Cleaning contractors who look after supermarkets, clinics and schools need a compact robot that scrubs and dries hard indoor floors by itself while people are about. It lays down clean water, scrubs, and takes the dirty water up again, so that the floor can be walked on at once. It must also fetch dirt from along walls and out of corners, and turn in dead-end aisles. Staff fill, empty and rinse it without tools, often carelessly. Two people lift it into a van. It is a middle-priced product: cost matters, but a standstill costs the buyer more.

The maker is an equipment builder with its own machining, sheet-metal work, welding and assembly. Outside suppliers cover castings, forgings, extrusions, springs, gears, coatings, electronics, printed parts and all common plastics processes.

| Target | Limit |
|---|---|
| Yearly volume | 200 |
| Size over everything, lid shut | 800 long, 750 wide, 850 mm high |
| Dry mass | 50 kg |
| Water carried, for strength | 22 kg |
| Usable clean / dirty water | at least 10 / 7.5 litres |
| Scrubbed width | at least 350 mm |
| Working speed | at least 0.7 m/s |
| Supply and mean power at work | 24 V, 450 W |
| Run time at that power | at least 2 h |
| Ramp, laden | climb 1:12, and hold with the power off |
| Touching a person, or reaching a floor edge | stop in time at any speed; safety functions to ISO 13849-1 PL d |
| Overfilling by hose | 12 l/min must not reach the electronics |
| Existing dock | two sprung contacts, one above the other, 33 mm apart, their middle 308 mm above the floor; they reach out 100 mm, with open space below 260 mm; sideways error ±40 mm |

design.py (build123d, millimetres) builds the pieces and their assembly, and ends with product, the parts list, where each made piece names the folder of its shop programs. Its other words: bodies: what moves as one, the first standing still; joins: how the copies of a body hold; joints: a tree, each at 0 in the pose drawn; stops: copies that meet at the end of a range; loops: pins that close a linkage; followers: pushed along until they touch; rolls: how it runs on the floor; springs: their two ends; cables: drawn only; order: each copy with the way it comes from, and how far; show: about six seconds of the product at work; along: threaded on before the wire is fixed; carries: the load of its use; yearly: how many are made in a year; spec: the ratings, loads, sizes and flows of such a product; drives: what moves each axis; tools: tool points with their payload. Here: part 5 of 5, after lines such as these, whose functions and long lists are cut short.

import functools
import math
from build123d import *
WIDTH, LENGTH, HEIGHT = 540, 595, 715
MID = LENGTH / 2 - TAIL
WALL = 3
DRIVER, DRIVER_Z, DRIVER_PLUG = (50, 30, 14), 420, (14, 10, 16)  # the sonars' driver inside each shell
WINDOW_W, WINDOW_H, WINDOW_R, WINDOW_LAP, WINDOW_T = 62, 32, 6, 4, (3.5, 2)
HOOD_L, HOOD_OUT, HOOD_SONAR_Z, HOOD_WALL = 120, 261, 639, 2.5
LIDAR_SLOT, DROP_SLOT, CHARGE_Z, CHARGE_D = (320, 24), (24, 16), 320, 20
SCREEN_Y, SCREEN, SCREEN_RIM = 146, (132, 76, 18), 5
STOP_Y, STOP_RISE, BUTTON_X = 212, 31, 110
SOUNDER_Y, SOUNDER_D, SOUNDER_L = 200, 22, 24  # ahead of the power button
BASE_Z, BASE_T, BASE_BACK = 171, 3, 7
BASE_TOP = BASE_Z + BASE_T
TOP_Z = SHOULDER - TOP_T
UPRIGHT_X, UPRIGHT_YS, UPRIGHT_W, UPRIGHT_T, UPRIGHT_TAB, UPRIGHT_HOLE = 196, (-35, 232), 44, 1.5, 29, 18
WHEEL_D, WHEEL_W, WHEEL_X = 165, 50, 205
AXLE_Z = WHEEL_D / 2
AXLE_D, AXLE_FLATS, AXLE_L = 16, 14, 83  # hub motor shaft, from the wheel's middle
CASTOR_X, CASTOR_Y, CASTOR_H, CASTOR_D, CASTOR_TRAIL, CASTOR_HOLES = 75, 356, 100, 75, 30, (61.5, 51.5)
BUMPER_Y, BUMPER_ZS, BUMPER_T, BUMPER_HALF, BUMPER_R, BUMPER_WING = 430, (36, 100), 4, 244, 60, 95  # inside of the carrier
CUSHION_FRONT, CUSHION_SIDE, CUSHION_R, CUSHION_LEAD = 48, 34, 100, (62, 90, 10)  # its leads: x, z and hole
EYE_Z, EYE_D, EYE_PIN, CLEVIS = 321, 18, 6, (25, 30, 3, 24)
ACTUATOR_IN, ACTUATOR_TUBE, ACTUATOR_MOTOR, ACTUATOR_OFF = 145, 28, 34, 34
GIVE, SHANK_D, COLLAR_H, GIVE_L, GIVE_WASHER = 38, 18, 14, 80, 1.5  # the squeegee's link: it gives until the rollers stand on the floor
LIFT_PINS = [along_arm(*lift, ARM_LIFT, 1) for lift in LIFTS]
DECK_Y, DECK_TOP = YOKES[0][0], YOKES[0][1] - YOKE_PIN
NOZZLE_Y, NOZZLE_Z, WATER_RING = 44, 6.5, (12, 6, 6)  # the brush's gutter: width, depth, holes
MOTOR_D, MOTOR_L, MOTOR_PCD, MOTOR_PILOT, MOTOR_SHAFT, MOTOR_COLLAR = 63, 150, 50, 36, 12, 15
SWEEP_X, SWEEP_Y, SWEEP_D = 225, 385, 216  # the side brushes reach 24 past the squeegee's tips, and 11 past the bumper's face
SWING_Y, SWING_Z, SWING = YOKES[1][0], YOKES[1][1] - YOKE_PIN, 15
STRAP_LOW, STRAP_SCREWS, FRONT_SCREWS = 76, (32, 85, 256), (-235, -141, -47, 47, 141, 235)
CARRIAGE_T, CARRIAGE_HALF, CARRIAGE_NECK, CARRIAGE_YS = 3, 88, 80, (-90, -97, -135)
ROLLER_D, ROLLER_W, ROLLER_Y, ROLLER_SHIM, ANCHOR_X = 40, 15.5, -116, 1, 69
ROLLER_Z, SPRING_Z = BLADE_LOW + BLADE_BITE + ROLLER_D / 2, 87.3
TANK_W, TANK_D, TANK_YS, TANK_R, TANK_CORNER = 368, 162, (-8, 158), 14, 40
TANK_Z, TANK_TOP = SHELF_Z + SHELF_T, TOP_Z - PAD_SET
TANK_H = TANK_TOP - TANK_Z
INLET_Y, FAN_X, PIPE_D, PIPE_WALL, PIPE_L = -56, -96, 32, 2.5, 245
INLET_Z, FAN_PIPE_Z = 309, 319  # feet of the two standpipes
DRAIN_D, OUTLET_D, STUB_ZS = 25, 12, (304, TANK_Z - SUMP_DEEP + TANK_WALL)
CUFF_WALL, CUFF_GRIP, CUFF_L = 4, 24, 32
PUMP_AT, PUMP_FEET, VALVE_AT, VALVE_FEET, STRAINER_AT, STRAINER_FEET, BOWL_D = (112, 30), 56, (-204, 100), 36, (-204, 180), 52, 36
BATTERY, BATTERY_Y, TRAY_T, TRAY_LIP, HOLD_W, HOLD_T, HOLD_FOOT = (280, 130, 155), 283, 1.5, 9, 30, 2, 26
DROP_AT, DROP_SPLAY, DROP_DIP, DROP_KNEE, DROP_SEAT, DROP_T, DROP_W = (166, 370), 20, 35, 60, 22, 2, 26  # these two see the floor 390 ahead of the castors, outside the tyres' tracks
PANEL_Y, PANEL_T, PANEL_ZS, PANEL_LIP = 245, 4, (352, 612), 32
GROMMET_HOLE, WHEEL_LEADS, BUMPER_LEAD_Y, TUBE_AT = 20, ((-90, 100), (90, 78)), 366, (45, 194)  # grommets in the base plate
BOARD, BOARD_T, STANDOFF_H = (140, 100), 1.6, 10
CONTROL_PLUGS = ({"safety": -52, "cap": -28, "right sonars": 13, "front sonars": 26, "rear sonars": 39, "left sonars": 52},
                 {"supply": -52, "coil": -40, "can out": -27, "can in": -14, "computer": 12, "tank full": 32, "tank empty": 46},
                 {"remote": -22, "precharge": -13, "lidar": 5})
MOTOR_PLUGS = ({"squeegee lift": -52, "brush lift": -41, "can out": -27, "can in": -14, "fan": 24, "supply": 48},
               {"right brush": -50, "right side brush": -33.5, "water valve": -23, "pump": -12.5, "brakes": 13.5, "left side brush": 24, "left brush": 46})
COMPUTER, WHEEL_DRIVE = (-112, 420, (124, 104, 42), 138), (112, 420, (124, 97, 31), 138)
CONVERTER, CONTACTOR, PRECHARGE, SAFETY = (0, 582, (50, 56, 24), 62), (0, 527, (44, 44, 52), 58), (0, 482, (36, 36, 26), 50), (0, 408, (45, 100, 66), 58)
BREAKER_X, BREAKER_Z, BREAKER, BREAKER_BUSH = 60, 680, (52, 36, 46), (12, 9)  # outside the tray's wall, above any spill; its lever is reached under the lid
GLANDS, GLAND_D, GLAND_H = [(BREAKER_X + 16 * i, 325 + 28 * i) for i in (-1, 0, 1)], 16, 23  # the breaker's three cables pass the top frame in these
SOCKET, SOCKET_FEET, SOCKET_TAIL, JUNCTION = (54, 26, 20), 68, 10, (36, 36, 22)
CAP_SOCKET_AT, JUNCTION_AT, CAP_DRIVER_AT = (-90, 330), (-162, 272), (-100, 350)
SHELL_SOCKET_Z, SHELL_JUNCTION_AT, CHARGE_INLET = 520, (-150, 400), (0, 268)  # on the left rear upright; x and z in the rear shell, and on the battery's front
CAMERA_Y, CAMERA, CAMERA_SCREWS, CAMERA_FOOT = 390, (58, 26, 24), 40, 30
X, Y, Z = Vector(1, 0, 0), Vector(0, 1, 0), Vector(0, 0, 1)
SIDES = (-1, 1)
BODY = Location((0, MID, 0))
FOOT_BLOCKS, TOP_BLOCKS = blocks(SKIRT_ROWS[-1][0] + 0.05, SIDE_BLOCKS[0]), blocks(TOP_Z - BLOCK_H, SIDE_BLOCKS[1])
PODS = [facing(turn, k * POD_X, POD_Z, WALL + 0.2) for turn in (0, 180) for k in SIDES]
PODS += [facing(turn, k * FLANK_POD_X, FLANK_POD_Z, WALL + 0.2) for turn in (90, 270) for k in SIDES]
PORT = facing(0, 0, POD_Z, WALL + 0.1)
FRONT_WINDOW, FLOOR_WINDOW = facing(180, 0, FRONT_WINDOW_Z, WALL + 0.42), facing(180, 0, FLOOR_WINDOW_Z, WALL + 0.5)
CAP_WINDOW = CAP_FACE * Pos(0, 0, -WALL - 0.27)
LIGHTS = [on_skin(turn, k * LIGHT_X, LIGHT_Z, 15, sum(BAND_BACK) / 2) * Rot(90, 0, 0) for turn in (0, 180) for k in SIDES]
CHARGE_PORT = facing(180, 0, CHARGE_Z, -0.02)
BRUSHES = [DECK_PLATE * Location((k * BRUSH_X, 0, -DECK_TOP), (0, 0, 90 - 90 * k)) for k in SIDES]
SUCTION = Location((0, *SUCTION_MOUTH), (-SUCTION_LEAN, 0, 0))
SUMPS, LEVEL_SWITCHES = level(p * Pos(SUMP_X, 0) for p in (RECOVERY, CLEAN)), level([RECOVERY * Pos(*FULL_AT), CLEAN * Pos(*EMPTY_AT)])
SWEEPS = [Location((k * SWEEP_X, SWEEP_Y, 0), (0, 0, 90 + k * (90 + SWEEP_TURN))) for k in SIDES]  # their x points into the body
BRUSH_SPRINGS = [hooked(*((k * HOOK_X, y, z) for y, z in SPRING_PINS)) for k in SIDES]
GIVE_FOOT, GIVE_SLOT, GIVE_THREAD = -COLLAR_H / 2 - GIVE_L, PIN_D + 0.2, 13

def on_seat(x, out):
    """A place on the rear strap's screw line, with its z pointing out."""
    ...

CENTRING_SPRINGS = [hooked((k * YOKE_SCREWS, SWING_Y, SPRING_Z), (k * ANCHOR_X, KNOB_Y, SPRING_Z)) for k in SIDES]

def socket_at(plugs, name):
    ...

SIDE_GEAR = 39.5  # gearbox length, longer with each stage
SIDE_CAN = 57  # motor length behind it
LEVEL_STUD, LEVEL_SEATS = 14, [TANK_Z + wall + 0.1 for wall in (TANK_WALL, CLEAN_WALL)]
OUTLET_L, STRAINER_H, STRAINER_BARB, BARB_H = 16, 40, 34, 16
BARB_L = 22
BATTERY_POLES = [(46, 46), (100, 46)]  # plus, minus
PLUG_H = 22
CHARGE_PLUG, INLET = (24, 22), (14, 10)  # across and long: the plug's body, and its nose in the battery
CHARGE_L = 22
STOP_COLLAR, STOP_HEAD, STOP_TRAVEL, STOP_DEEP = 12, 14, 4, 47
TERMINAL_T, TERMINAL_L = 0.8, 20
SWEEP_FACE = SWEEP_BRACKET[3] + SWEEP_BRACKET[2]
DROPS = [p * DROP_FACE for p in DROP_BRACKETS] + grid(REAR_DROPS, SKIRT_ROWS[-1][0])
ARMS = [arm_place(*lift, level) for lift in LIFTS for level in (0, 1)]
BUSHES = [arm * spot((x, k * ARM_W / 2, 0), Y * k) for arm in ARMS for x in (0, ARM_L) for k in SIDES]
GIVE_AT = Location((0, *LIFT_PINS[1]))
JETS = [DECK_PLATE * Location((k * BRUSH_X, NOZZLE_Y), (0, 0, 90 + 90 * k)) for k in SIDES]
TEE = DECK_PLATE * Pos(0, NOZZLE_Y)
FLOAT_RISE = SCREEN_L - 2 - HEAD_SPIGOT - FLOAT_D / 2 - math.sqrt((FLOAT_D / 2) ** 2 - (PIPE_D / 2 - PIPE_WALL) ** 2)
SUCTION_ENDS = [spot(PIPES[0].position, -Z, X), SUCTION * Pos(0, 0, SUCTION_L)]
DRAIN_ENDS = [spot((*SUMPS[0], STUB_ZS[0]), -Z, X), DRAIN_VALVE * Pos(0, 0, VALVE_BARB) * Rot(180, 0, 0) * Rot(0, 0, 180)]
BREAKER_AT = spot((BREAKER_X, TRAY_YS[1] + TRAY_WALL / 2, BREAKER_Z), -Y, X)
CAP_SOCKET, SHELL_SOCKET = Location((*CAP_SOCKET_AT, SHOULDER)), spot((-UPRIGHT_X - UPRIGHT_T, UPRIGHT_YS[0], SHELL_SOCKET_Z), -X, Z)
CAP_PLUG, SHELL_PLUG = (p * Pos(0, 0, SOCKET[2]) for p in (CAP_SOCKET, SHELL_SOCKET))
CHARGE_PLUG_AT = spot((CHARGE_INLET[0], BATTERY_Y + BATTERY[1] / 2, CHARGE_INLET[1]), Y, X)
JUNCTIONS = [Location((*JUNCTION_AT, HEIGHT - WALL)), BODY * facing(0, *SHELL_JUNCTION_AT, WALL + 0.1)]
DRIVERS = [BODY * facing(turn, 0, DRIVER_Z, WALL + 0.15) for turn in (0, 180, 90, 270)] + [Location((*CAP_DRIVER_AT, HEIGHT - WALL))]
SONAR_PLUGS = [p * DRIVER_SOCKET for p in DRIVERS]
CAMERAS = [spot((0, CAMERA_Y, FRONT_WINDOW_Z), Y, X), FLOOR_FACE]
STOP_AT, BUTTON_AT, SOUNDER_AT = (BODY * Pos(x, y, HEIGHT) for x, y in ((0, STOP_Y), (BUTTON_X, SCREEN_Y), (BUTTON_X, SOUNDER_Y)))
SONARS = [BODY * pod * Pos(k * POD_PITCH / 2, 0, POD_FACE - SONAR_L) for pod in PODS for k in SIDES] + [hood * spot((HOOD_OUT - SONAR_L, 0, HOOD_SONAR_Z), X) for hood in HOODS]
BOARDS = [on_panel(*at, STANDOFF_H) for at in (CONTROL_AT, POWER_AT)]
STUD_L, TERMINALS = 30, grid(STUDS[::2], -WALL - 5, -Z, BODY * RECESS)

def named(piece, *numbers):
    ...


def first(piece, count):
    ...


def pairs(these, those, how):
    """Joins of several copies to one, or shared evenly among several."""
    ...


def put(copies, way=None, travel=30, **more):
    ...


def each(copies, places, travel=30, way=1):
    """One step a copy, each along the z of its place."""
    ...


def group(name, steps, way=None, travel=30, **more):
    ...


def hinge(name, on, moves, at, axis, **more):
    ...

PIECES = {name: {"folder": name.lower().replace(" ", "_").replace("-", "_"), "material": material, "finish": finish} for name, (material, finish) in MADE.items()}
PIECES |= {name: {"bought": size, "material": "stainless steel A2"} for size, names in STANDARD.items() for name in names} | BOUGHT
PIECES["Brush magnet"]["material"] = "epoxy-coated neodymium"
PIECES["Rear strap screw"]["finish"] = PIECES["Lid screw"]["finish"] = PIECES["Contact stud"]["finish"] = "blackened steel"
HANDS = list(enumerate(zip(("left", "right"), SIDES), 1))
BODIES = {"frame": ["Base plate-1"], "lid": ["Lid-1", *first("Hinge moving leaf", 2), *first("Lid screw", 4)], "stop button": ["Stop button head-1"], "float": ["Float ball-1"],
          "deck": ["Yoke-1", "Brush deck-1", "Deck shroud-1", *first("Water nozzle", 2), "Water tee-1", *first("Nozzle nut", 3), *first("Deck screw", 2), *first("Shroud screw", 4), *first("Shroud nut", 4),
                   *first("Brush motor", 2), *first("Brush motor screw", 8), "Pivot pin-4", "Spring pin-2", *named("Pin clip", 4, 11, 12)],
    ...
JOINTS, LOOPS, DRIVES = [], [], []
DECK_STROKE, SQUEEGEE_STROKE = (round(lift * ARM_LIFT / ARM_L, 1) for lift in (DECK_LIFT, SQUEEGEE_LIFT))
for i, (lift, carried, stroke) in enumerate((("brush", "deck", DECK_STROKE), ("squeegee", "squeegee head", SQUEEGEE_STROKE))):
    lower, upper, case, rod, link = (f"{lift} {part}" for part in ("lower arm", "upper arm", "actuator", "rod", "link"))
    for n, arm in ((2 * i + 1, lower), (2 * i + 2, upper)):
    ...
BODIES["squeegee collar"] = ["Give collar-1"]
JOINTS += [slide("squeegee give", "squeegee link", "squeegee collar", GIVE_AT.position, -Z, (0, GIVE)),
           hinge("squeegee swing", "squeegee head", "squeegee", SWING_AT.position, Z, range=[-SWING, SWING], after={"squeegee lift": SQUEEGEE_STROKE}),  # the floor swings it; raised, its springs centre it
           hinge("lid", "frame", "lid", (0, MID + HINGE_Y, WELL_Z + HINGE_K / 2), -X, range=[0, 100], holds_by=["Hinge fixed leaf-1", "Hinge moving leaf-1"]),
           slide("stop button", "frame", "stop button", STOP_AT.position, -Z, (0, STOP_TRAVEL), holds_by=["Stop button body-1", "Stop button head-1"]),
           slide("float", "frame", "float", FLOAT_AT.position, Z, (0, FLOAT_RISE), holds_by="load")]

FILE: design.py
for n, (hand, k) in HANDS:
    parts = {"wheel": named("Hub motor rotor", n) + named("Tyre", n) + named("Brake disc", n) + named("Hub motor bearing", 2 * n - 1, 2 * n), "castor": named("Castor fork", n), "castor wheel": named("Castor wheel", n),
             "brush": [f"{piece}-{n}" for piece in ("Brush shaft", "Brush hub", "Hub key", "Hub washer", "Hub screw", "Brush back", "Brush bristles")] + named("Drive pin", 2 * n - 1, 2 * n) + named("Brush magnet", 2 * n - 1, 2 * n),
             "side brush": [f"{piece}-{n}" for piece in ("Side shaft", "Side brush spindle", "Spindle set screw", "Side brush", "Side brush screw")],
             "roller": named("Squeegee roller", n)}
    BODIES |= {f"{hand} {part}": copies for part, copies in parts.items()}
    JOINTS += [hinge(f"{hand} {part}", on, f"{hand} {part}", at, axis) for part, on, at, axis in (
        ("wheel", "frame", (k * WHEEL_X, 0, AXLE_Z), X), ("castor", "frame", (k * CASTOR_X, CASTOR_Y, CASTOR_H), Z), ("castor wheel", f"{hand} castor", (k * CASTOR_X, CASTOR_Y - CASTOR_TRAIL, CASTOR_D / 2), X),
        ("brush", "deck", BRUSHES[n - 1].position + Z * DECK_TOP, Z * k), ("side brush", "frame", (k * SWEEP_X, SWEEP_Y, SWEEP_FACE), Z * k), ("roller", "squeegee", (k * (CARRIAGE_HALF + ROLLER_SHIM + 8), ROLLER_Y, ROLLER_Z), X))]
    DRIVES += [{"joint": f"{hand} wheel", "by": [f"Hub motor stator-{n}", f"Hub motor rotor-{n}"], "rated": 8, "peak": 15, "speed": 1200, "brake": True},
               {"joint": f"{hand} brush", "by": [f"Brush motor-{n}", f"Brush shaft-{n}"], "rated": 4, "peak": 8, "speed": 1080},
               {"joint": f"{hand} side brush", "by": [f"Side gearbox-{n}", f"Side shaft-{n}"], "rated": 1.5, "peak": 3, "speed": 660}]

SHELLS = ["Rear shell-1", "Side cover-2", "Front shell-1", "Side cover-1"]
JOINS = [
    *pairs([*first("Wheel hanger", 2), "Castor bridge-1", *first("Side brush bracket", 2), *first("Bumper stay", 2), *first("Drop bracket", 2), *first("Upright", 4)], ["Base plate-1"], "weld"),  # MIG fillets, in a jig
    *pairs(first("Bumper stay", 2), ["Castor bridge-1"], "weld"),
    *pairs(first("Battery nut", 2), ["Base plate-1"], "weld"), *pairs(first("Tower nut", 4), ["Link tower-1"], "weld"), *pairs(first("Knob nut", 2), ["Squeegee carriage-1"], "weld"),  # projection welds
    *pairs(first("Axle nut", 8), first("Wheel hanger", 2), "weld"), *pairs(first("Castor nut", 8), ["Castor bridge-1"], "weld"),
    *pairs(first("Actuator clevis", 2), ["Shelf-1"], "weld"), ["Suction spigot-1", "Squeegee bar-1", "weld"], *pairs(["Tray wall-1", "Overflow stub-1"], ["Top frame-1"], "weld"),  # TIG
    *pairs(first("Carriage rib", 2), ["Squeegee carriage-1"], "weld"),
    *pairs([*first("Standpipe", 2), *first("Tank strut", 2), "Drain stub-1"], ["Recovery tank-1"], "weld"), *pairs(["Outlet stub-1", "Filler neck-1"], ["Clean tank-1"], "weld"),
    ["Inlet elbow-1", "Standpipe-1", "weld"],  # hot-air and socket welds
    *pairs(first("Upright nut", 4), first("Upright", 4), "press"), *pairs(first("Shelf nut", 4), ["Shelf-1"], "press"), *pairs(first("Panel nut", 4), ["Electronics panel-1"], "press"),
    *pairs(first("Arm bush", 16), first("Lift arm", 4), "press"), *pairs(first("Drive pin", 4), first("Brush hub", 2), "press"), *pairs(first("Axle dowel", 4), first("Axle clamp", 2), "press"),
    *pairs(first("Contact stud", 4), first("Contact strip", 2), "press"), *pairs(first("Bumper stud", 4), ["Bumper-1"], "press"),
    *pairs(first("Basket stud", 2), ["Tank cover-1"], "press"),  # clinch studs and nuts hold by the sheet that flows into their groove
    *pairs(first("Brush magnet", 4), first("Brush hub", 2), "glue"), *pairs(first("Brush magnet", 4), first("Brush back", 2), "magnet"),
    ["Bumper cushion-1", "Bumper-1", "glue"], ["Battery pad-1", "Battery hold-down-1", "glue"], *pairs(["Hatch seal-1", "Filler seal-1", "Band seal-1"], ["Top frame-1"], "glue"),
    *pairs(first("Grommet", 5), ["Base plate-1"], "snap"), *pairs(first("Rivet nut", 2), ["Recovery tank-1"], "crimp"), *pairs(["Tank gasket-1", *first("Cover spacer", 2)], ["Tank cover-1"], "glue"),
    ["Charge plug-1", "Battery-1", "press"],  # it latches
    ["Fan screen-1", "Float head-1", "snap"], ["Drain valve-1", "Hose holder-1", "clamp"],
    ["Outlet fitting-1", "Outlet stub-1", "press"],  # a push-fit socket with a toothed collet and an O-ring
    *pairs(["Fan sleeve-1", "Exhaust elbow-1"], ["Suction fan-1"], "press"), ["Exhaust elbow-1", "Silencer-1", "press"], *pairs(["Standpipe-2", "Float head-1"], ["Fan sleeve-2"], "press"),
    *pairs(first("Suction cuff", 2) + first("Drain cuff", 2), ["Standpipe-1", "Suction spigot-1", "Drain stub-1", "Drain valve-1"], "press"),
    *pairs(first("Suction clip", 2) + first("Drain clip", 2), first("Suction cuff", 2) + first("Drain cuff", 2), "clamp"),
    *pairs(first("Foot block", 8), SHELLS, "glue"), *pairs(first("Top block", 8), SHELLS, "glue"),  # solvent cement
    *pairs(first("Sonar pod", 8), SHELLS[::2] + SHELLS[1::2], "glue"), *pairs(first("Sonar", 16), first("Sonar pod", 8), "glue"), *pairs(named("Sonar", 17, 18), first("Side hood", 2), "glue"),
    *pairs(first("Sonar driver", 5), [*SHELLS[::2], *SHELLS[1::2], "Cap-1"], "glue"),
    *pairs(["Camera port-1", "Rating plate-1", "Loom junction-2"], ["Rear shell-1"], "glue"), ["Dock camera-1", "Camera port-1", "glue"],
    *pairs(["Window-2", "Floor window-1"], ["Front shell-1"], "glue"), ["Rear camera-1", "Window-1", "glue"],
    *pairs(["Band-1", "Window-1", "Screen-1", "Loom junction-1", *first("Lid buffer", 2)], ["Cap-1"], "glue"),
    *pairs([*first("Left light guide", 2), *first("Right light guide", 2), *first("Side hood", 2)], ["Band-1"], "glue"),
]


def arm_steps(n):
    """An arm with its bushes, which then goes between the tower's cheeks."""
    bushes = named("Arm bush", *range(4 * n - 3, 4 * n + 1))
    return group(f"arm {n}", [put(f"Lift arm-{n}"), *each(bushes, BUSHES[4 * n - 4:], 8)], ARMS[n - 1].x_axis.direction, 40)


def pin_steps(pin, numbers, clip, clip_numbers, travel):
    return [put(named(pin, *numbers), X, travel), put(named(clip, *clip_numbers), -Y, 12)]


def shell_steps(n, more):
    places = slice(2 * n, 2 * n + 2)
    inward = [(p.y_axis.direction, f"{piece}-{2 * n + i + 1}") for piece, blocks in (("Foot block", FOOT_BLOCKS), ("Top block", TOP_BLOCKS)) for i, p in enumerate(blocks[places])]
    return group(f"shell {n + 1}", [put(SHELLS[n]), *(put(copy, way) for way, copy in inward), *more], (-Y, X, Y, -X)[n], 160)


def driver_steps(n):
    return [*each(named("Sonar driver", n), DRIVERS[n - 1:], 20, -1), *each(named("Sonar plug", n), SONAR_PLUGS[n - 1:], 10)]


def pod_steps(driver):
    """A shell's two pods, and their driver."""
    return [step for n in (2 * driver - 1, 2 * driver) for step in (*each(named("Sonar pod", n), PODS[n - 1:], 20, -1), *each(named("Sonar", 2 * n - 1, 2 * n), [PODS[n - 1]] * 2, 15))] + driver_steps(driver)


def sides(piece, travel, start=1, count=2, way=1):
    """Left and right copies, each from its own side."""
    return [put(named(piece, *range(start + i, start + count, 2)), X * k * way, travel) for i, k in enumerate(SIDES)]


def cuff_steps(hose, n, ends):
    return each([f"{hose} cuff-{n}", f"{hose} clip-{n}"], [ends[n - 1]] * 2, 26)


SQUEEGEE_STEPS = [
    put("Squeegee bar-1"), *each(["Suction spigot-1"], [SUCTION], 80), *cuff_steps("Suction", 2, SUCTION_ENDS), put(first("Levelling screw", 4), Z, 12), put("Front blade-1", Y, 50), put("Front strap-1", Y, 50), put(first("Front strap screw", 6), Y, 50),
    put("Rear blade-1", -Y, 130), put("Rear strap-1", -Y, 100), *each(first("Rear strap screw", 6), [on_seat(k * x, 0) for x in STRAP_SCREWS for k in SIDES]),
]
LIFT_STEPS = [
    put("Link tower-1"), put(first("Tower nut", 4), -Z, 100), *(step for n in (1, 2, 3, 4) for step in arm_steps(n)), *pin_steps("Pivot pin", (1, 2, 3), "Pin clip", (1, 2, 3), 120),
    *pin_steps("Spring pin", [1], "Pin clip", (9, 10), 130),
    put("Yoke-1", -Z, 70),
    *group("swing", [put("Squeegee carriage-1"), put(first("Knob nut", 2) + first("Carriage rib", 2), -Z), *sides("Roller shim", 10), *sides("Squeegee roller", 20), *sides("Roller axle", 35), *sides("Roller nut", 12, way=-1),
                     put("Thrust washer-2", Z), put("Yoke-2", Z), put("Thrust washer-1", -Z), put("Swing pin-1", -Z), put("Swing nut-1", Z, 15),
                     put(first("Stop pin", 2) + first("Anchor pin", 2), -Z, 45), put(first("Stop pin nut", 2) + first("Anchor nut", 2), Z, 12), *(put(f"Centring spring-{n}", path=[[8 * k, 5, 0], [0, 0, -25]]) for n, (_, k) in HANDS),
                     *group("squeegee", SQUEEGEE_STEPS, -Y, 60), put(first("Star knob", 2), Z)], -Z, 90),
    *pin_steps("Pivot pin", (4, 5, 6), "Pin clip", (4, 5, 6), 120), *pin_steps("Spring pin", [2], "Pin clip", (11, 12), 130), *sides("Brush spring", 20),
    put("Float link-1", Z, 60), *group("give link", [put("Give link-1"), *(put(f"Give {part}-1", -Z, 100) for part in ("collar", "spring", "washer", "screw"))], Z, 140),
    *pin_steps("Lift pin", (1, 2), "Pin clip", (7, 8), 110),
    *(put(named("Actuator case", n) + named("Actuator rod", n), Z, 40) for n in (1, 2)), *pin_steps("Eye pin", (1, 2), "Eye clip", (1, 2), 35),
]
DECK_STEPS = [
    put("Brush deck-1"), *(put(named("Brush motor", n) + named("Brush shaft", n), Z, 40) for n in (1, 2)), put(first("Brush motor screw", 8), -Z),
    *(put(f"Hub key-{n}", p.x_axis.direction, 10) for n, p in enumerate(BRUSHES, 1)),
    *(step for n, (hand, k) in HANDS for step in group(f"{hand} hub", [put(f"Brush hub-{n}"), put(named("Drive pin", 2 * n - 1, 2 * n) + named("Brush magnet", 2 * n - 1, 2 * n), -Z, 20)], -Z)),
    put(first("Hub washer", 2), -Z), put(first("Hub screw", 2), -Z), put([*first("Water nozzle", 2), "Water tee-1"], Z), put("Deck shroud-1", Z, 210), put(first("Shroud screw", 4), Z),
    put(first("Nozzle nut", 3) + first("Shroud nut", 4), -Z),
]
RECOVERY_STEPS = [
    put("Recovery tank-1"), put(first("Tank strut", 2), Y, 170), put(first("Standpipe", 2), -Z, 250), put("Drain stub-1", -Z), put(first("Rivet nut", 2), Z),
    put("Inlet elbow-1", path=[[0, 0, 16.5], [0, 44, 0], [0, 0, 70]]), put("Full switch-1", Z, 290), put("Level switch nut-1", -Z), put("Fan sleeve-2", Z, 70),
    *group("float", [put("Float head-1"), put("Float ball-1", -Z, 40), put("Fan screen-1", -Z, 80)], Z, 120),
]
CLEAN_STEPS = [put("Clean tank-1"), put("Outlet stub-1", -Z), put("Filler neck-1", Z), put("Empty switch-1", Z, 320), put("Level switch nut-2", -Z)]
PANEL_STEPS = [
    put("Electronics panel-1"), *(put(named("Panel nut", n, n + 2), X * -k, 10) for n, (_, k) in HANDS),
    put(["Computer-1", "Wheel drive-1", "Converter-1", "Contactor-1", "Precharge relay-1", "Safety controller-1", *first("Standoff", 12)], Y), put(first("Unit screw", 12), Y, 70),
    put(["Control board-1", "Motor board-1"], Y), put(first("Board screw", 12), Y),
]
TOP_STEPS = [
    put("Cap-1"), *each(["Window-1", "Rear camera-1"], [CAP_WINDOW] * 2, 20, -1), put(["Screen-1", "Power button-1", "Sounder-1", *first("Lid buffer", 2)], Z),
    put(["Power button nut-1", "Sounder nut-1", "Loom junction-1"], -Z), *driver_steps(5),
    put(["Stop button body-1", "Stop button head-1"], Z), put("Stop button nut-1", -Z), put("Stop button contacts-1", -Z),
    *(put(named("Hinge fixed leaf", n) + named("Hinge moving leaf", n), Z) for n in (1, 2)), put(first("Hinge screw", 4), Z), put(first("Hinge nut", 4), -Z),
    *group("band", [put("Band-1"), *(put([f"Left light guide-{n}", f"Right light guide-{n}"], way, 20) for n, way in ((1, Y), (2, -Y))),
                    *each(first("Light board", 4), LIGHTS, 20, -1), *each(first("Light screw", 8), [p for p in LIGHTS for _ in SIDES], 15, -1)], -Z),
    *sides("Side hood", 20), *sides("Sonar", 15, 17),
]
# Service: filler cap, tank cover and main breaker lie under the lid, and the float head lifts out under the cover. The drain hose pulls out from under the skirt's right side,
# to a bucket or a floor drain, and the strainer's bowl unscrews under its left side. The brushes push off their magnets, and the squeegee comes off its two knobs.
# Four screws free the cap, whose loom lets it rise 200 and ends in one plug; four more free each shell, whose leads hang in loops that let it stand 160 off, and are then unplugged:
# one loom at the rear, the sonars' plug at each side, and in front that and the charge plug. The boards lie behind the front shell; so does the battery,
# which lifts over its tray's lip once lidar and hold-down are off.
ORDER = [
    put("Base plate-1"), *(step for n in (1, 2) for step in group(f"hanger {n}", [put(f"Wheel hanger-{n}"), put(named("Axle nut", *range(4 * n - 3, 4 * n + 1)), Z, 80)], -Z)),
    *group("bridge", [put("Castor bridge-1"), put(first("Castor nut", 8), Z, 80)], -Z), put(first("Side brush bracket", 2) + first("Bumper stay", 2), -Z), put(first("Drop bracket", 2), Z),
    *(step for n in (1, 2, 3, 4) for step in group(f"upright {n}", [put(f"Upright-{n}"), put(f"Upright nut-{n}", -Z, 10)], Z)),
    put(first("Battery nut", 2), -Z), put("Skirt-1", Z, 500), put(first("Fan mount", 3) + first("Grommet", 5), Z),
    *each(first("Drop sensor", 4), DROPS), *each(first("Sensor nut", 2), DROPS, 26, -1), put(named("Sensor nut", 3, 4), -Z, 60),
    *(step for n in (1, 2) for step in group(f"clamp {n}", [put(f"Axle clamp-{n}"), put(named("Axle dowel", 2 * n - 1, 2 * n), Z, 15)], -Z)),
    *(put(named("Hub motor stator", n) + named("Wheel brake", n) + BODIES[f"{hand} wheel"], -Z, 120) for n, (hand, _) in HANDS), put(named("Axle clamp", 3, 4), -Z), put(first("Axle screw", 8), -Z, 55),
    *(put([f"Castor {part}-{n}" for part in ("plate", "fork", "wheel")], -Z) for n in (1, 2)), put(first("Castor bolt", 8), -Z, 100),
    *group("bumper", [put("Bumper-1"), put(first("Bumper stud", 4), Y), put("Bumper cushion-1", Y, 110)], Y, 120), put(first("Bumper nut", 4), path=[[0, -30, 0], [0, 0, -100]]),
    *(put([f"Side {part}-{n}" for part in ("gearbox", "motor", "shaft")], Z, 100) for n in (1, 2)), put(first("Side motor screw", 8), -Z), put(first("Side brush spindle", 2), -Z),
    *(put(f"Spindle set screw-{n}", p.x_axis.direction, 15) for n, p in enumerate(SWEEPS, 1)),
    put(first("Side brush", 2), -Z, 10), put(first("Side brush screw", 2), -Z, 15),
    put("Suction fan-1", Z), put(first("Fan screw", 3), Z), put("Fan sleeve-1", Z), put("Exhaust elbow-1", Y), put("Silencer-1", -Z, 90), put(first("Silencer screw", 2), -Z),

    put("Hose holder-1", -Z), put("Holder screw-1", -Z, 50), *group("drain valve", [put("Drain valve-1"), *cuff_steps("Drain", 2, DRAIN_ENDS)], -Z, 50),
    *group("lifts", LIFT_STEPS, -Z, 280), put(first("Tower screw", 4), Z),
    *group("deck", DECK_STEPS, -Z, 250), put(first("Deck screw", 2), -Z),
    put(["Water pump-1", "Water valve-1", "Lidar-1", "Battery tray-1"], Z), put("Strainer-1", Z, 60), put(first("Foot screw", 8), Z), put("Battery-1", Z),
    *group("hold-down", [put("Battery hold-down-1"), put("Battery pad-1", -Z)], Z, 170), put(first("Battery screw", 2), Z),
    *group("shelf", [put("Shelf-1"), put(first("Actuator clevis", 2), -Z), *(put(named("Shelf nut", n, n + 2), X * -k, 10) for n, (_, k) in HANDS)], Z, 320),
    *sides("Shelf screw", 20, count=4), *pin_steps("Eye pin", (3, 4), "Eye clip", (3, 4), 32),
    *group("panel", PANEL_STEPS, Y, 60), *sides("Panel screw", 20, count=4),
    put("Shell socket-1", -X), put(named("Socket screw", 3, 4), -X), put(named("Socket nut", 3, 4), X), put("Shell plug-1", -X), put("Charge plug-1", Y, 15),
    *group("recovery tank", RECOVERY_STEPS, Z, 320), *group("clean tank", CLEAN_STEPS, Z, 320),
    *cuff_steps("Suction", 1, SUCTION_ENDS), *cuff_steps("Drain", 1, DRAIN_ENDS), put("Outlet fitting-1", -Z, 16),
    *group("top frame", [put("Top frame-1"), put("Tray wall-1", Z), put("Overflow stub-1", -Z), put(["Hatch seal-1", "Filler seal-1", "Camera bracket-1"], -Z), put(first("Bracket screw", 2), Z),
                         *each(first("Depth camera", 2), CAMERAS), *each(first("Camera screw", 4), [p for p in CAMERAS for _ in SIDES], 15, -1), put("Main breaker-1", Y), put("Breaker boot-1", -Y),
                         put(["Cap socket-1", "Band seal-1", *first("Cable gland", 3), *first("Cap post", 4)], Z), put(first("Socket screw", 2), Z),
                         put(first("Post screw", 4) + first("Socket nut", 2) + first("Gland nut", 3) + first("Bracket nut", 2), -Z)], Z, 480), put(first("Top frame screw", 4), Z),
    *group("tank cover", [put("Tank cover-1"), put(["Cover handle-1", *first("Basket stud", 2)], Z), put(["Tank gasket-1", "Debris basket-1", *first("Cover spacer", 2), *first("Handle screw", 2)], -Z),
                          put(first("Basket nut", 2), path=[[0, 0, -14], [0, -50, 0]])], Z, 110),
    put(first("Cover knob", 2), Z), put(["Filler cap-1", "Cap plug-1"], Z),
    *shell_steps(0, [*pod_steps(1), *each(["Camera port-1", "Dock camera-1", "Loom junction-2"], [PORT, PORT, JUNCTIONS[1]], 30, -1), put(["Rating plate-1", "Contact carrier-1"], -Y),
                     *(step for n in (1, 2) for step in group(f"strip {n}", [put(f"Contact strip-{n}"), put(named("Contact stud", 2 * n - 1, 2 * n), -Y)], -Y)), put(first("Contact nut", 4), Y, 20),
                     put(first("Ring terminal", 2), Y, 15), put(first("Terminal nut", 2), Y, 15)]),
    *shell_steps(2, [*pod_steps(2), *each(["Window-2", "Floor window-1"], [FRONT_WINDOW, FLOOR_WINDOW], 20, -1), *each(["Charge socket-1"], [CHARGE_PORT]), *each(["Charge socket nut-1"], [CHARGE_PORT], 25, -1)]),
    *shell_steps(1, pod_steps(3)), *shell_steps(3, pod_steps(4)),
    put(first("Foot block screw", 2), -Z, 150), put(first("Foot block screw", 8)[2:], -Z), put(first("Top block screw", 8), Z),
    *group("top", TOP_STEPS, Z, 100), put(named("Post screw", 5, 6, 7, 8), Z), put("Lid-1", Z), put(first("Lid screw", 4), Z),
    *(put(named("Brush back", n) + named("Brush bristles", n), -Z, 20) for n in (1, 2)),
]

# ================================================================ Cables and hoses
def lead(d, finish, *points, free=(), on="frame"):
    """Runs straight from point to point, round bends of 3.2 diameters. free: a slack last span, to (body, point, direction)."""
    points = [Vector(p) for p in points]
    ways = [(b - a).normalized() for a, b in zip(points, points[1:])]
    stations = [(on, points[0], ways[0])]
    for corner, before, after in zip(points[1:], ways, ways[1:]):
        reach = 3.2 * d * math.tan(math.radians(before.get_angle(after)) / 2)
        stations += [(on, corner - before * reach, before), (on, corner + after * reach, after)]
    stations += [(on, points[-1], ways[-1]), *free]
    return {"d": d, "finish": finish, "through": [[body, [round(v, 1) for v in p], [round(v, 3) for v in way]] for body, p, way in stations]}


def plug(board, name, lane):
    """Out of a socket of the control (0) or motor (1) board, forward to a lane."""
    at = (BOARDS[board] * Pos(*socket_at((CONTROL_PLUGS, MOTOR_PLUGS)[board], name), BOARD_T + 7)).position
    return [at, Vector(at.X, lane, at.Z)]


def on_axis(place, *zs):
    return [(place * Pos(0, 0, z)).position for z in zs]


def terminal(case, u, v, lane):
    """Out of the face of a unit on the panel, u to the right of its middle and v above it."""
    x, z, (_, _, out), _ = case
    return [Vector(x + u, PANEL_Y + PANEL_T + out, z + v), Vector(x + u, lane, z + v)]


def from_breaker(n):
    """Out of the main breaker, forward to the nth gland, and down through it."""
    x, y = GLANDS[n]
    return [(x, BREAKER_AT.position.Y + BREAKER[2], BREAKER_Z - 11), (x, y, BREAKER_Z - 11), (x, y, TOP_Z - 20)]


def behind(place, reach, aside=0):
    """Into the back of a sensor."""
    return [(place * Pos(0, aside, z)).position for z in (-reach, 0)]


def local(place, *points):
    return [(place * Pos(*p)).position for p in points]


def down(name, lane, x, z):
    """From the motor board down beside the battery."""
    return [*plug(1, name, lane), (x, lane, 372), (x, lane, z)]


def up(u):
    """Into the cap's socket from under the top frame, this far from its middle."""
    return local(CAP_SOCKET, (u, 0, -60), (u, 0, -SOCKET_TAIL))


def branch(u, v, z):
    """Out of the cap's junction, this far across and along from its middle: by the face that lies that way."""
    out = Vector(math.copysign(1, u), 0) if abs(u) > abs(v) else Vector(0, math.copysign(1, v))
    end = Vector(JUNCTION_AT[0] + u, JUNCTION_AT[1] + v, z)
    return [end - out * (max(abs(u), abs(v)) - JUNCTION[0] / 2), end]


def from_shell_socket(way, y, z):
    """Out of the top (1) or foot (-1) of the rear shell's socket, to this height, and out round the upright's flange."""
    x = -UPRIGHT_X - 16
    return [(x, UPRIGHT_YS[0] + y, SHELL_SOCKET_Z + way * SOCKET[0] / 2), (x, UPRIGHT_YS[0] + y, z), (x - 12, UPRIGHT_YS[0] + 24, z + way * 4)]


def to_sonars(driver, sonars):
    """From the ends of a shell's driver to its four transducers; the outer leads lie further from the wall."""
    rise = math.copysign(5, sonars[0].position.Z - DRIVER_Z)
    return [lead(3, GREY, *local(driver, (k * DRIVER[0] / 2, v, -9), (k * 45, v, -9)), *behind(sonar, reach))
            for sonar, k, v, reach in zip(sonars, (-1, -1, 1, 1), (-rise, rise, rise, -rise), (19, 11, 11, 19))]


def from_driver(n, reach):
    return on_axis(SONAR_PLUGS[n], DRIVER_PLUG[2], DRIVER_PLUG[2] + reach)


RED, CORD, GREY, TUBE = "red rubber", "black rubber", "grey rubber", "clear"
PLUS, MINUS = (Vector(x, BATTERY_Y + y, BASE_TOP + TRAY_T + BATTERY[2] + 6) for x, y in BATTERY_POLES)
CHARGE_ENDS = [(p * Pos(-TERMINAL_L, 0, 2.8)).position for p in TERMINALS]
PUMP_TOP, BARB_Z = BASE_TOP + 58, BASE_TOP + BARB_H
JUNCTION_HALF = JUNCTION[0] / 2

# Rails
#   25.6 V, battery -> 40 A main breaker -> contactor (10 mm2) and converter (4 mm2).
#   24 V motor bus, behind the contactor: wheel drive (2 x 7 A, 2 x 18 A peak; 6 mm2) and motor board (21 A; 4 mm2). The precharge relay fills it through 22 ohms before the contactor closes.
#   12 V 5 A, converter -> control board: computer 2.1 A, lidar 0.25 A, screen 0.35 A, safety controller with the drop sensors 0.35 A, lights 0.24 A, sonar drivers 0.3 A, sounder, both coils 0.35 A.
#   5 V and 3.3 V are made on each board. The converter runs only while its remote input is low: the power button pulls it down, the controller then holds it, and lets go to switch off.
#   Charge, 29 V 10 A, 2.5 mm2: contact strips and charge socket -> a charge input of the battery each. Its diodes keep them dead, and pass the charge when the pack is flat or switched off.
# Stop circuit, which passes no processor of the boards
#   The stop button's two NC contacts, both bumper zones and the four drop sensors end at the safety controller. Any of them, or a broken lead, opens its three contacts:
#   one feeds the coils of contactor and precharge relay, one the wheel drive's safe torque off input, and one lies in series with the brakes' coils, so that the springs brake whatever the bus does.
#   It reads both encoders: after a bump or a drop it frees only a creep away from it. The control board can only ask for that, and reads what tripped.
# Loads and inputs
#   Hub motors with their encoders and brakes: one hybrid cable each through the hollow shaft, from the wheel drive. The brakes' cores go on through the safety controller to the motor board.
#   Brush motors (4 A, with Hall sensor), side brush motors (1 A), brakes (0.8 A), pump, water valve: a low-side switch each on the motor board.
#   Lift actuators (1.5 A): a bridge each on the motor board. Fan (8 A): its own driver, with supply and speed signal from the motor board.
#   Sonars: a screened lead each to the driver in their shell or the cap; in a pod one sends and the other listens. The five drivers share the control board's LIN bus.
#   Four lights, sounder and power button: control board. So are the level switches, which stop the pump or sound when the clean tank is filled. Lidar, four cameras and screen: computer.
#   CAN runs from the computer through control board, motor board and wheel drive to the battery.
CABLES = [
    lead(7, RED, *from_breaker(2), (PLUS.X, PLUS.Y, 385), PLUS),
    lead(7, RED, *from_breaker(1), *terminal(CONTACTOR, 12, 13, GLANDS[1][1])[::-1]),
    lead(5, RED, *from_breaker(0), *terminal(CONVERTER, 14, -4, GLANDS[0][1])[::-1]),
    lead(7, CORD, MINUS, *terminal(WHEEL_DRIVE, MINUS.X - WHEEL_DRIVE[0], -41, MINUS.Y)[::-1]),
    lead(6, RED, *terminal(CONTACTOR, 14, -14, 322), *terminal(WHEEL_DRIVE, -50, 41, 322)[::-1]),
    lead(6, RED, *terminal(CONTACTOR, 12, 0, 322), *plug(1, "supply", 322)[::-1]),
    lead(5, CORD, *terminal(WHEEL_DRIVE, -32, 41, 296), *[p + X * 7 for p in plug(1, "supply", 296)[::-1]]),
    lead(5, CORD, *terminal(WHEEL_DRIVE, -41, 41, 304), *terminal(CONVERTER, 14, -20, 304)[::-1]),
    lead(5, CORD, *terminal(CONVERTER, -14, 0, 290), *plug(0, "supply", 290)[::-1]),
    lead(3, GREY, *plug(0, "remote", 284), *terminal(CONVERTER, -14, 16, 284)[::-1]),
    lead(4, GREY, *plug(0, "coil", 314), *terminal(CONTACTOR, -14, 8, 314)[::-1]),
    lead(3, GREY, *plug(0, "precharge", 292), *terminal(PRECHARGE, -10, 0, 292)[::-1]),
    lead(4, RED, *terminal(PRECHARGE, 0, -4, 314), *terminal(CONTACTOR, 0, -14, 314)[::-1]),  # two cores, across its contacts
    lead(5, CORD, *plug(0, "computer", 308), *terminal(COMPUTER, -12, 45, 308)[::-1]),
    lead(4, GREY, *plug(0, "can in", 304), *terminal(COMPUTER, 26, 45, 304)[::-1]),
    lead(4, GREY, *plug(0, "can out", 336), *plug(1, "can in", 336)[::-1]),
    lead(4, GREY, *plug(1, "can out", 294), *terminal(WHEEL_DRIVE, 30, 41, 294)[::-1]),
    lead(4, GREY, *terminal(WHEEL_DRIVE, -36, -41, 312), (76, 312, MINUS.Z - 6)),
    # Stop circuit
    lead(4, RED, *terminal(SAFETY, -15, 30, CAP_SOCKET_AT[1]), *up(17)),
    lead(5, GREY, *plug(0, "safety", 344), *terminal(SAFETY, -5, 43, 344)[::-1]),
    lead(4, CORD, *plug(1, "brakes", 328), *terminal(SAFETY, 14, 43, 328)[::-1]),
    lead(4, CORD, *terminal(SAFETY, 14, 30, 328), *terminal(WHEEL_DRIVE, -44, 18, 328)[::-1]),
    lead(5, GREY, *terminal(SAFETY, 14, 17, 340), *terminal(WHEEL_DRIVE, -44, 5, 340)[::-1]),  # safe torque off, and the encoders' signals
    *(lead(4, GREY, *terminal(SAFETY, k * 14, -42, lane), (x, lane, 340), (x, BUMPER_LEAD_Y, 240), (x, BUMPER_LEAD_Y, 130), (x, BUMPER_Y - 18, 130), (x, BUMPER_Y - 18, CUSHION_LEAD[1]), (x, BUMPER_Y - 2, CUSHION_LEAD[1]))
      for k, lane in zip(SIDES, (350, 362)) for x in [k * CUSHION_LEAD[0]]),
    *(lead(4, GREY, *terminal(SAFETY, k * 14, -28, lane), (k * DROP_AT[0], lane, 350), *on_axis(DROPS[n - 1], 36, 18)) for (n, (_, k)), lane in zip(HANDS, (350, 336))),
    *(lead(4, GREY, *terminal(SAFETY, k * 14, -14, lane), (k * 190, lane, 385), (k * 232, 300, 350), (k * 234, 0, 260), *on_axis(DROPS[n + 1], 60, 18)) for (n, (_, k)), lane in zip(HANDS, (328, 336))),
    # Motors
    *(lead(7, CORD, *terminal(WHEEL_DRIVE, u, -41, lane), (k * 178, lane, 356 + 12 * k + 12), (k * 178, lane, z), (k * 178, turn, z), (x, y, z), (x, y, 135), (x, 0, AXLE_Z), (k * (WHEEL_X - AXLE_L), 0, AXLE_Z))
      for k, (x, y), u, lane, turn, z in zip(SIDES, WHEEL_LEADS, (-52, 8), (344, 304), (190, 150), (252, 212))),
    *(lead(6, CORD, *down(f"{hand} brush", lane, k * 162, 266), (k * 162, 240, 266), (k * 162, 215, 272), free=[("deck", BRUSHES[n - 1].position + (0, 18, DECK_TOP + MOTOR_L), -Z)]) for (n, (hand, k)), lane in zip(HANDS, (336, 290))),
    *(lead(4, CORD, *down(f"{hand} side brush", lane, k * 208, 290), (k * SWEEP_X, SWEEP_Y, 235), (k * SWEEP_X, SWEEP_Y, SWEEP_FACE + SIDE_GEAR + SIDE_CAN + 2)) for (_, (hand, k)), lane in zip(HANDS, (350, 284))),
    *(lead(4, CORD, *down(f"{lift} lift", lane, x + 94, z), (x + 94, 204, z), (x, 204, z), (x, y + ACTUATOR_OFF + 26, z), free=[(f"{lift} actuator", (ACTUATOR_MOTOR / 2 + 2, y + ACTUATOR_OFF - 12, EYE_Z - 27), -X)])
      for lift, (y, _), lane, x, z in zip(("brush", "squeegee"), LIFT_PINS, (290, 296), (52, 62), (290, 298))),
    lead(6, CORD, *down("fan", 358, -191.5, 240), (-191.5, TANK_YS[0], 240), (FAN_X - 40, TANK_YS[0], 240)),
    lead(4, CORD, *down("pump", 302, 186, 276), (186, -62, 276), (PUMP_AT[0], -62, BASE_TOP + 24), (PUMP_AT[0], PUMP_AT[1] - 70, BASE_TOP + 24)),
    lead(4, CORD, *down("water valve", 346, -186, 282), (-186, 196, 282), (*VALVE_AT, 282), (*VALVE_AT, BASE_TOP + 58)),
    # Sensors on the frame
    *(lead(3, GREY, *plug(0, f"tank {state}", lane), (x, lane, 372), (x, lane, z), (x, y, z), (at, y, z), (at, y, seat - LEVEL_STUD))
      for state, (at, y), seat, lane, x, z in zip(("full", "empty"), LEVEL_SWITCHES, LEVEL_SEATS, (294, 294), (-152, -157), (316, 322))),
    lead(5, GREY, *terminal(COMPUTER, 30, -45, 398), (COMPUTER[0] + 30, 398, BASE_TOP + 24), (-30, 398, BASE_TOP + 24)),
    lead(3, CORD, *plug(0, "lidar", 404), (-96, 404, BASE_TOP + 14), (-30, 404, BASE_TOP + 14)),
    *(lead(4, GREY, *terminal(COMPUTER, u, 45, end.Y), (COMPUTER[0] + u, end.Y, end.Z), end) for u, camera in zip((51, 57), CAMERAS) for end in local(camera, (-CAMERA[0] / 2, 0, 12))),
    # Front shell and side covers: each lead hangs in a loop, and ends in a plug
    lead(7, CORD, *on_axis(BODY * CHARGE_PORT, -CHARGE_L, -CHARGE_L - 26), (130, 391, CHARGE_Z), *local(CHARGE_PLUG_AT, (130, 0, 11), (CHARGE_PLUG[0] / 2, 0, 11))),
    lead(3, GREY, *from_driver(1, 35), (-128, 416, 355), (-128, 416, 255), (-150, 412, 255), (-150, 408, 440), *plug(0, "front sonars", 280)[::-1]),
    lead(3, GREY, *from_driver(2, 110), (244, MID + 25, 278), (236, MID + 25, 460), (222, 270, 570), (190, 338, 600), *plug(0, "right sonars", 338)[::-1]),
    lead(3, GREY, *from_driver(3, 110), (-244, MID + 25, 278), (-236, MID + 25, 460), (-222, 280, 560), *plug(0, "left sonars", 280)[::-1]),
    *(cable for n, driver in enumerate(DRIVERS[:4]) for cable in to_sonars(driver, SONARS[4 * n:4 * n + 4])),
    # Rear shell: to its junction, in a slack loom to its plug, and from the socket forward
    *(lead(5, finish, end, end - X * 14, (x, end.Y + 8, end.Z + 12), *local(JUNCTIONS[1], (x - SHELL_JUNCTION_AT[0], v, -12), (JUNCTION_HALF, v, -12)))
      for end, finish, x, v in zip(CHARGE_ENDS, (CORD, RED), (-112, -102), (-10, -2))),
    lead(3, GREY, *from_driver(0, 16), *local(JUNCTIONS[1], (70, 9, -12), (JUNCTION_HALF, 9, -12))),
    lead(4, GREY, *behind(BODY * PORT * Pos(0, 0, WALL + 0.5 - 22), 16)[::-1], *local(JUNCTIONS[1], (0, 45, -16), (0, JUNCTION_HALF, -16))),
    lead(10, CORD, *local(JUNCTIONS[1], (0, -JUNCTION_HALF, -12), (0, -110, -12)), (-224, -82, 290), *local(SHELL_PLUG, (0, -47, PLUG_H / 2 - 3), (0, 2 - SOCKET[1] / 2, PLUG_H / 2 - 3))),
    *(lead(5, finish, *from_shell_socket(-1, y, z), (-224, 262, z - 60), (-222, 304 + 12 * i, 296 + 14 * i), (-BATTERY[0] / 2, 304 + 12 * i, 296 + 14 * i))
      for i, (finish, y, z) in enumerate(zip((CORD, RED), (-9, -2), (455, 468)))),
    lead(4, GREY, *from_shell_socket(1, -2, 566), (-222, 304, 490), *terminal(COMPUTER, -52, 45, 304)[::-1]),
    lead(3, GREY, *from_shell_socket(1, -8, 576), (-220, 284, 580), *plug(0, "rear sonars", 284)[::-1]),
    # To the cap's socket; from its plug, in a slack loop to the junction; from there round the outside of the tray wall
    lead(6, CORD, *plug(0, "cap", CAP_SOCKET_AT[1]), up(6)[1]),
    *(lead(4, GREY, *terminal(COMPUTER, CAP_SOCKET_AT[0] + u - COMPUTER[0], 45, CAP_SOCKET_AT[1]), up(u)[1]) for u in (-6, -17)),
    lead(10, CORD, *local(CAP_PLUG, (0, 2 - SOCKET[1] / 2, PLUG_H / 2), (0, -90, PLUG_H / 2)), (-216, 245, 636), (-216, 362, 660), *branch(12, 90, 698)[::-1]),
    lead(4, RED, *branch(40, 14, 695), (-70, 325, 682), (-45, MID + STOP_Y, 650), (0, MID + STOP_Y, 650), (0, MID + STOP_Y, HEIGHT - STOP_DEEP)),
    lead(5, GREY, *branch(50, 8, 695), (-85, 300, 678), (-40, 300, 678), (-40, 300, HEIGHT - SCREEN[2])),
    lead(4, GREY, *branch(60, 2, 695), (-75, 280, 684), (-10, 272, 650), (85, 272, 650), (BUTTON_X, MID + SCREEN_Y, 650), (BUTTON_X, MID + SCREEN_Y, HEIGHT - 26)),
    lead(3, CORD, *branch(60, -3, 695), (-75, 272, 688), (150, 272, 688), (150, MID + SOUNDER_Y, 668), *on_axis(SOUNDER_AT, -SOUNDER_L - 22, -SOUNDER_L)),
    lead(4, GREY, *branch(-6, -34, 695), (-197, 215, 676), (-197, -50, 672), (-176, -73, 668), (0, -73, 668), behind(BODY * CAP_WINDOW * Pos(0, 0, -WINDOW_T[1] - 12), 0)[1]),
    *(lead(3, CORD, *start, (k * 200, 215, 650), (k * 200, -45, 640), (k * 175, -72, 640), *behind(BODY * LIGHTS[n - 1] * Pos(0, 0, -BOARD_T - 6), 17))
      for (n, (_, k)), start in zip(HANDS, (branch(-30, -12, 695), [*branch(60, -13, 695), (-75, 262, 688), (200, 262, 688)]))),
    *(lead(3, CORD, *start, *behind(BODY * light * Pos(0, 0, -BOARD_T - 6), 17))
      for light, start in zip(LIGHTS[2:], ([*branch(60, -8, 695), (-75, 267, 688), (165, 267, 688), (165, 360, 650)], [*branch(-8, 40, 695), (-170, 330, 680)]))),
    lead(3, GREY, *branch(36, 10, 706), *from_driver(4, 20)[::-1]),
    *(lead(3, GREY, *local(DRIVERS[4], (k * DRIVER[0] / 2, 0, -9), (k * 37, 0, -9)), *way, (k * 210, MID, HOOD_SONAR_Z + 22), *behind(SONARS[n + 15], 37))
      for (n, (_, k)), way in zip(HANDS, ([(-137, 320, 680), (-206, 290, 680)], [(-50, 338, 690), (60, 336, 682), (206, 300, 684)]))),
    # Water: strainer -> valve -> pump -> tee -> a jet over each brush's gutter, in 6 mm tube. Suction (32 mm) and drain (25 mm) are stretch hoses.
    lead(8, TUBE, (*SUMPS[1], STUB_ZS[0] - OUTLET_L), (*SUMPS[1], 264), (*STRAINER_AT, 258), (*STRAINER_AT, BASE_TOP + STRAINER_H)),
    lead(8, TUBE, (STRAINER_AT[0], STRAINER_AT[1] - STRAINER_BARB, BARB_Z), (VALVE_AT[0], VALVE_AT[1] + 27, BARB_Z)),
    lead(8, TUBE, (VALVE_AT[0], VALVE_AT[1] - 27, BARB_Z), (VALVE_AT[0], 40, BARB_Z), (VALVE_AT[0], 40, 246), (-170, 52, 322), (PUMP_AT[0] + 12, 56, 322), (PUMP_AT[0] + 12, PUMP_AT[1], 264), (PUMP_AT[0] + 12, PUMP_AT[1], PUMP_TOP)),
    lead(8, TUBE, (PUMP_AT[0] - 12, PUMP_AT[1], PUMP_TOP), (PUMP_AT[0] - 12, PUMP_AT[1], 264), (TUBE_AT[0], 100, 264), (*TUBE_AT, 264), (*TUBE_AT, BASE_Z), free=[("deck", on_axis(TEE, NOZZLE_Z + BARB_L)[0], -Z)]),
    *(lead(8, TUBE, *((p * Pos(x, 0, NOZZLE_Z)).position for p, x in ((TEE, k * BARB_L), (jet, BARB_L))), on="deck") for k, jet in zip(SIDES, JETS)),
    lead(36, CORD, *on_axis(SUCTION_ENDS[0], CUFF_L - CUFF_GRIP, CUFF_L - CUFF_GRIP + 4), free=[("squeegee", on_axis(SUCTION_ENDS[1], CUFF_L - CUFF_GRIP)[0], -SUCTION.z_axis.direction)]),
    lead(28, CORD, *on_axis(DRAIN_ENDS[0], CUFF_L - CUFF_GRIP, 64), *on_axis(DRAIN_ENDS[1], 77, CUFF_L - CUFF_GRIP)),
]

product = {
    "name": "Compact autonomous floor scrubber-dryer",
    "yearly": 200,
    "pieces": PIECES,
    "bodies": BODIES,
    "joins": JOINS,
    "joints": JOINTS,
    "loops": LOOPS,
    "drives": DRIVES,
    "stops": [{"joint": "lid", "at": 0, "between": ["Lid-1", "Lid buffer-1"]},
              *({"joint": "squeegee swing", "at": k * SWING, "between": ["Squeegee carriage-1", "Stop pin-1"]} for k in SIDES),
              {"joint": "float", "at": 0, "between": ["Float ball-1", "Fan screen-1"]}, {"joint": "float", "at": FLOAT_RISE, "between": ["Float ball-1", "Float head-1"]}],
    "followers": [{"joint": joint, "between": between, "toward": -1}
                  for joint, between in (("brush float", ["Float link-1", "Eye pin-1"]), ("squeegee float", ["Give link-1", "Eye pin-2"]), ("squeegee give", ["Give collar-1", "Give link-1"]))],
    "springs": [{"copy": f"{spring}-{n}", "from": [fixed, list(a)], "to": [moving, list(b)]}
                for spring, fixed, moving, ends in (("Brush spring", "frame", "deck", BRUSH_SPRINGS), ("Centring spring", "squeegee head", "squeegee", CENTRING_SPRINGS),
                                                    ("Give spring", "squeegee link", "squeegee collar", [on_axis(GIVE_AT, GIVE_FOOT, -COLLAR_H / 2)])) for n, (a, b) in enumerate(ends, 1)],
    "rolls": {"along": list(Y), "wheels": [[f"{hand} {wheel}", f"{tyre}-{n}"] for wheel, tyre in (("wheel", "Tyre"), ("castor wheel", "Castor wheel")) for n, (hand, _) in HANDS]},
    "cables": CABLES,
    "order": ORDER,
    "show": [{"move": {"brush lift": DECK_STROKE, "squeegee lift": SQUEEGEE_STROKE}, "seconds": 1.5},
             {"move": {"roll": 600, "left brush": 1800, "right brush": 1800, "left side brush": 1080, "right side brush": 1080, "squeegee swing": 8}, "seconds": 2.5, "steady": True},
             {"move": {"squeegee swing": 0}, "seconds": 0.4},
             {"move": {"brush lift": 0, "squeegee lift": 0}, "seconds": 1},
             {"move": {"lid": 100}, "seconds": 1}],
    "tools": [{"on": "Shelf-1", "at": [0, sum(TANK_YS) / 2, TANK_Z + TANK_H / 2], "payload_kg": 22}],  # 13 l clean water, and 9 l dirty at the full switch
    "carries": [{"on": ["Shelf-1"], "newtons": 300}],  # both tanks full
    "spec": {"size": [None, None, HEIGHT + STOP_RISE], "grams": 50000, "volts": 24, "watts": 450,
             "flows": [{"of": "air", "in": [0, INLET_Y, INLET_Z + 3], "out": [FAN_X, TANK_YS[0], FAN_PIPE_Z + 3], "open": {"float": 0}, "shut": {"float": FLOAT_RISE}, "bore": 6},
                       {"of": "water", "in": [0, TANK_YS[1], TANK_TOP - 20], "out": [*SUMPS[1], STUB_ZS[0] + 3], "bore": 6}]},
}
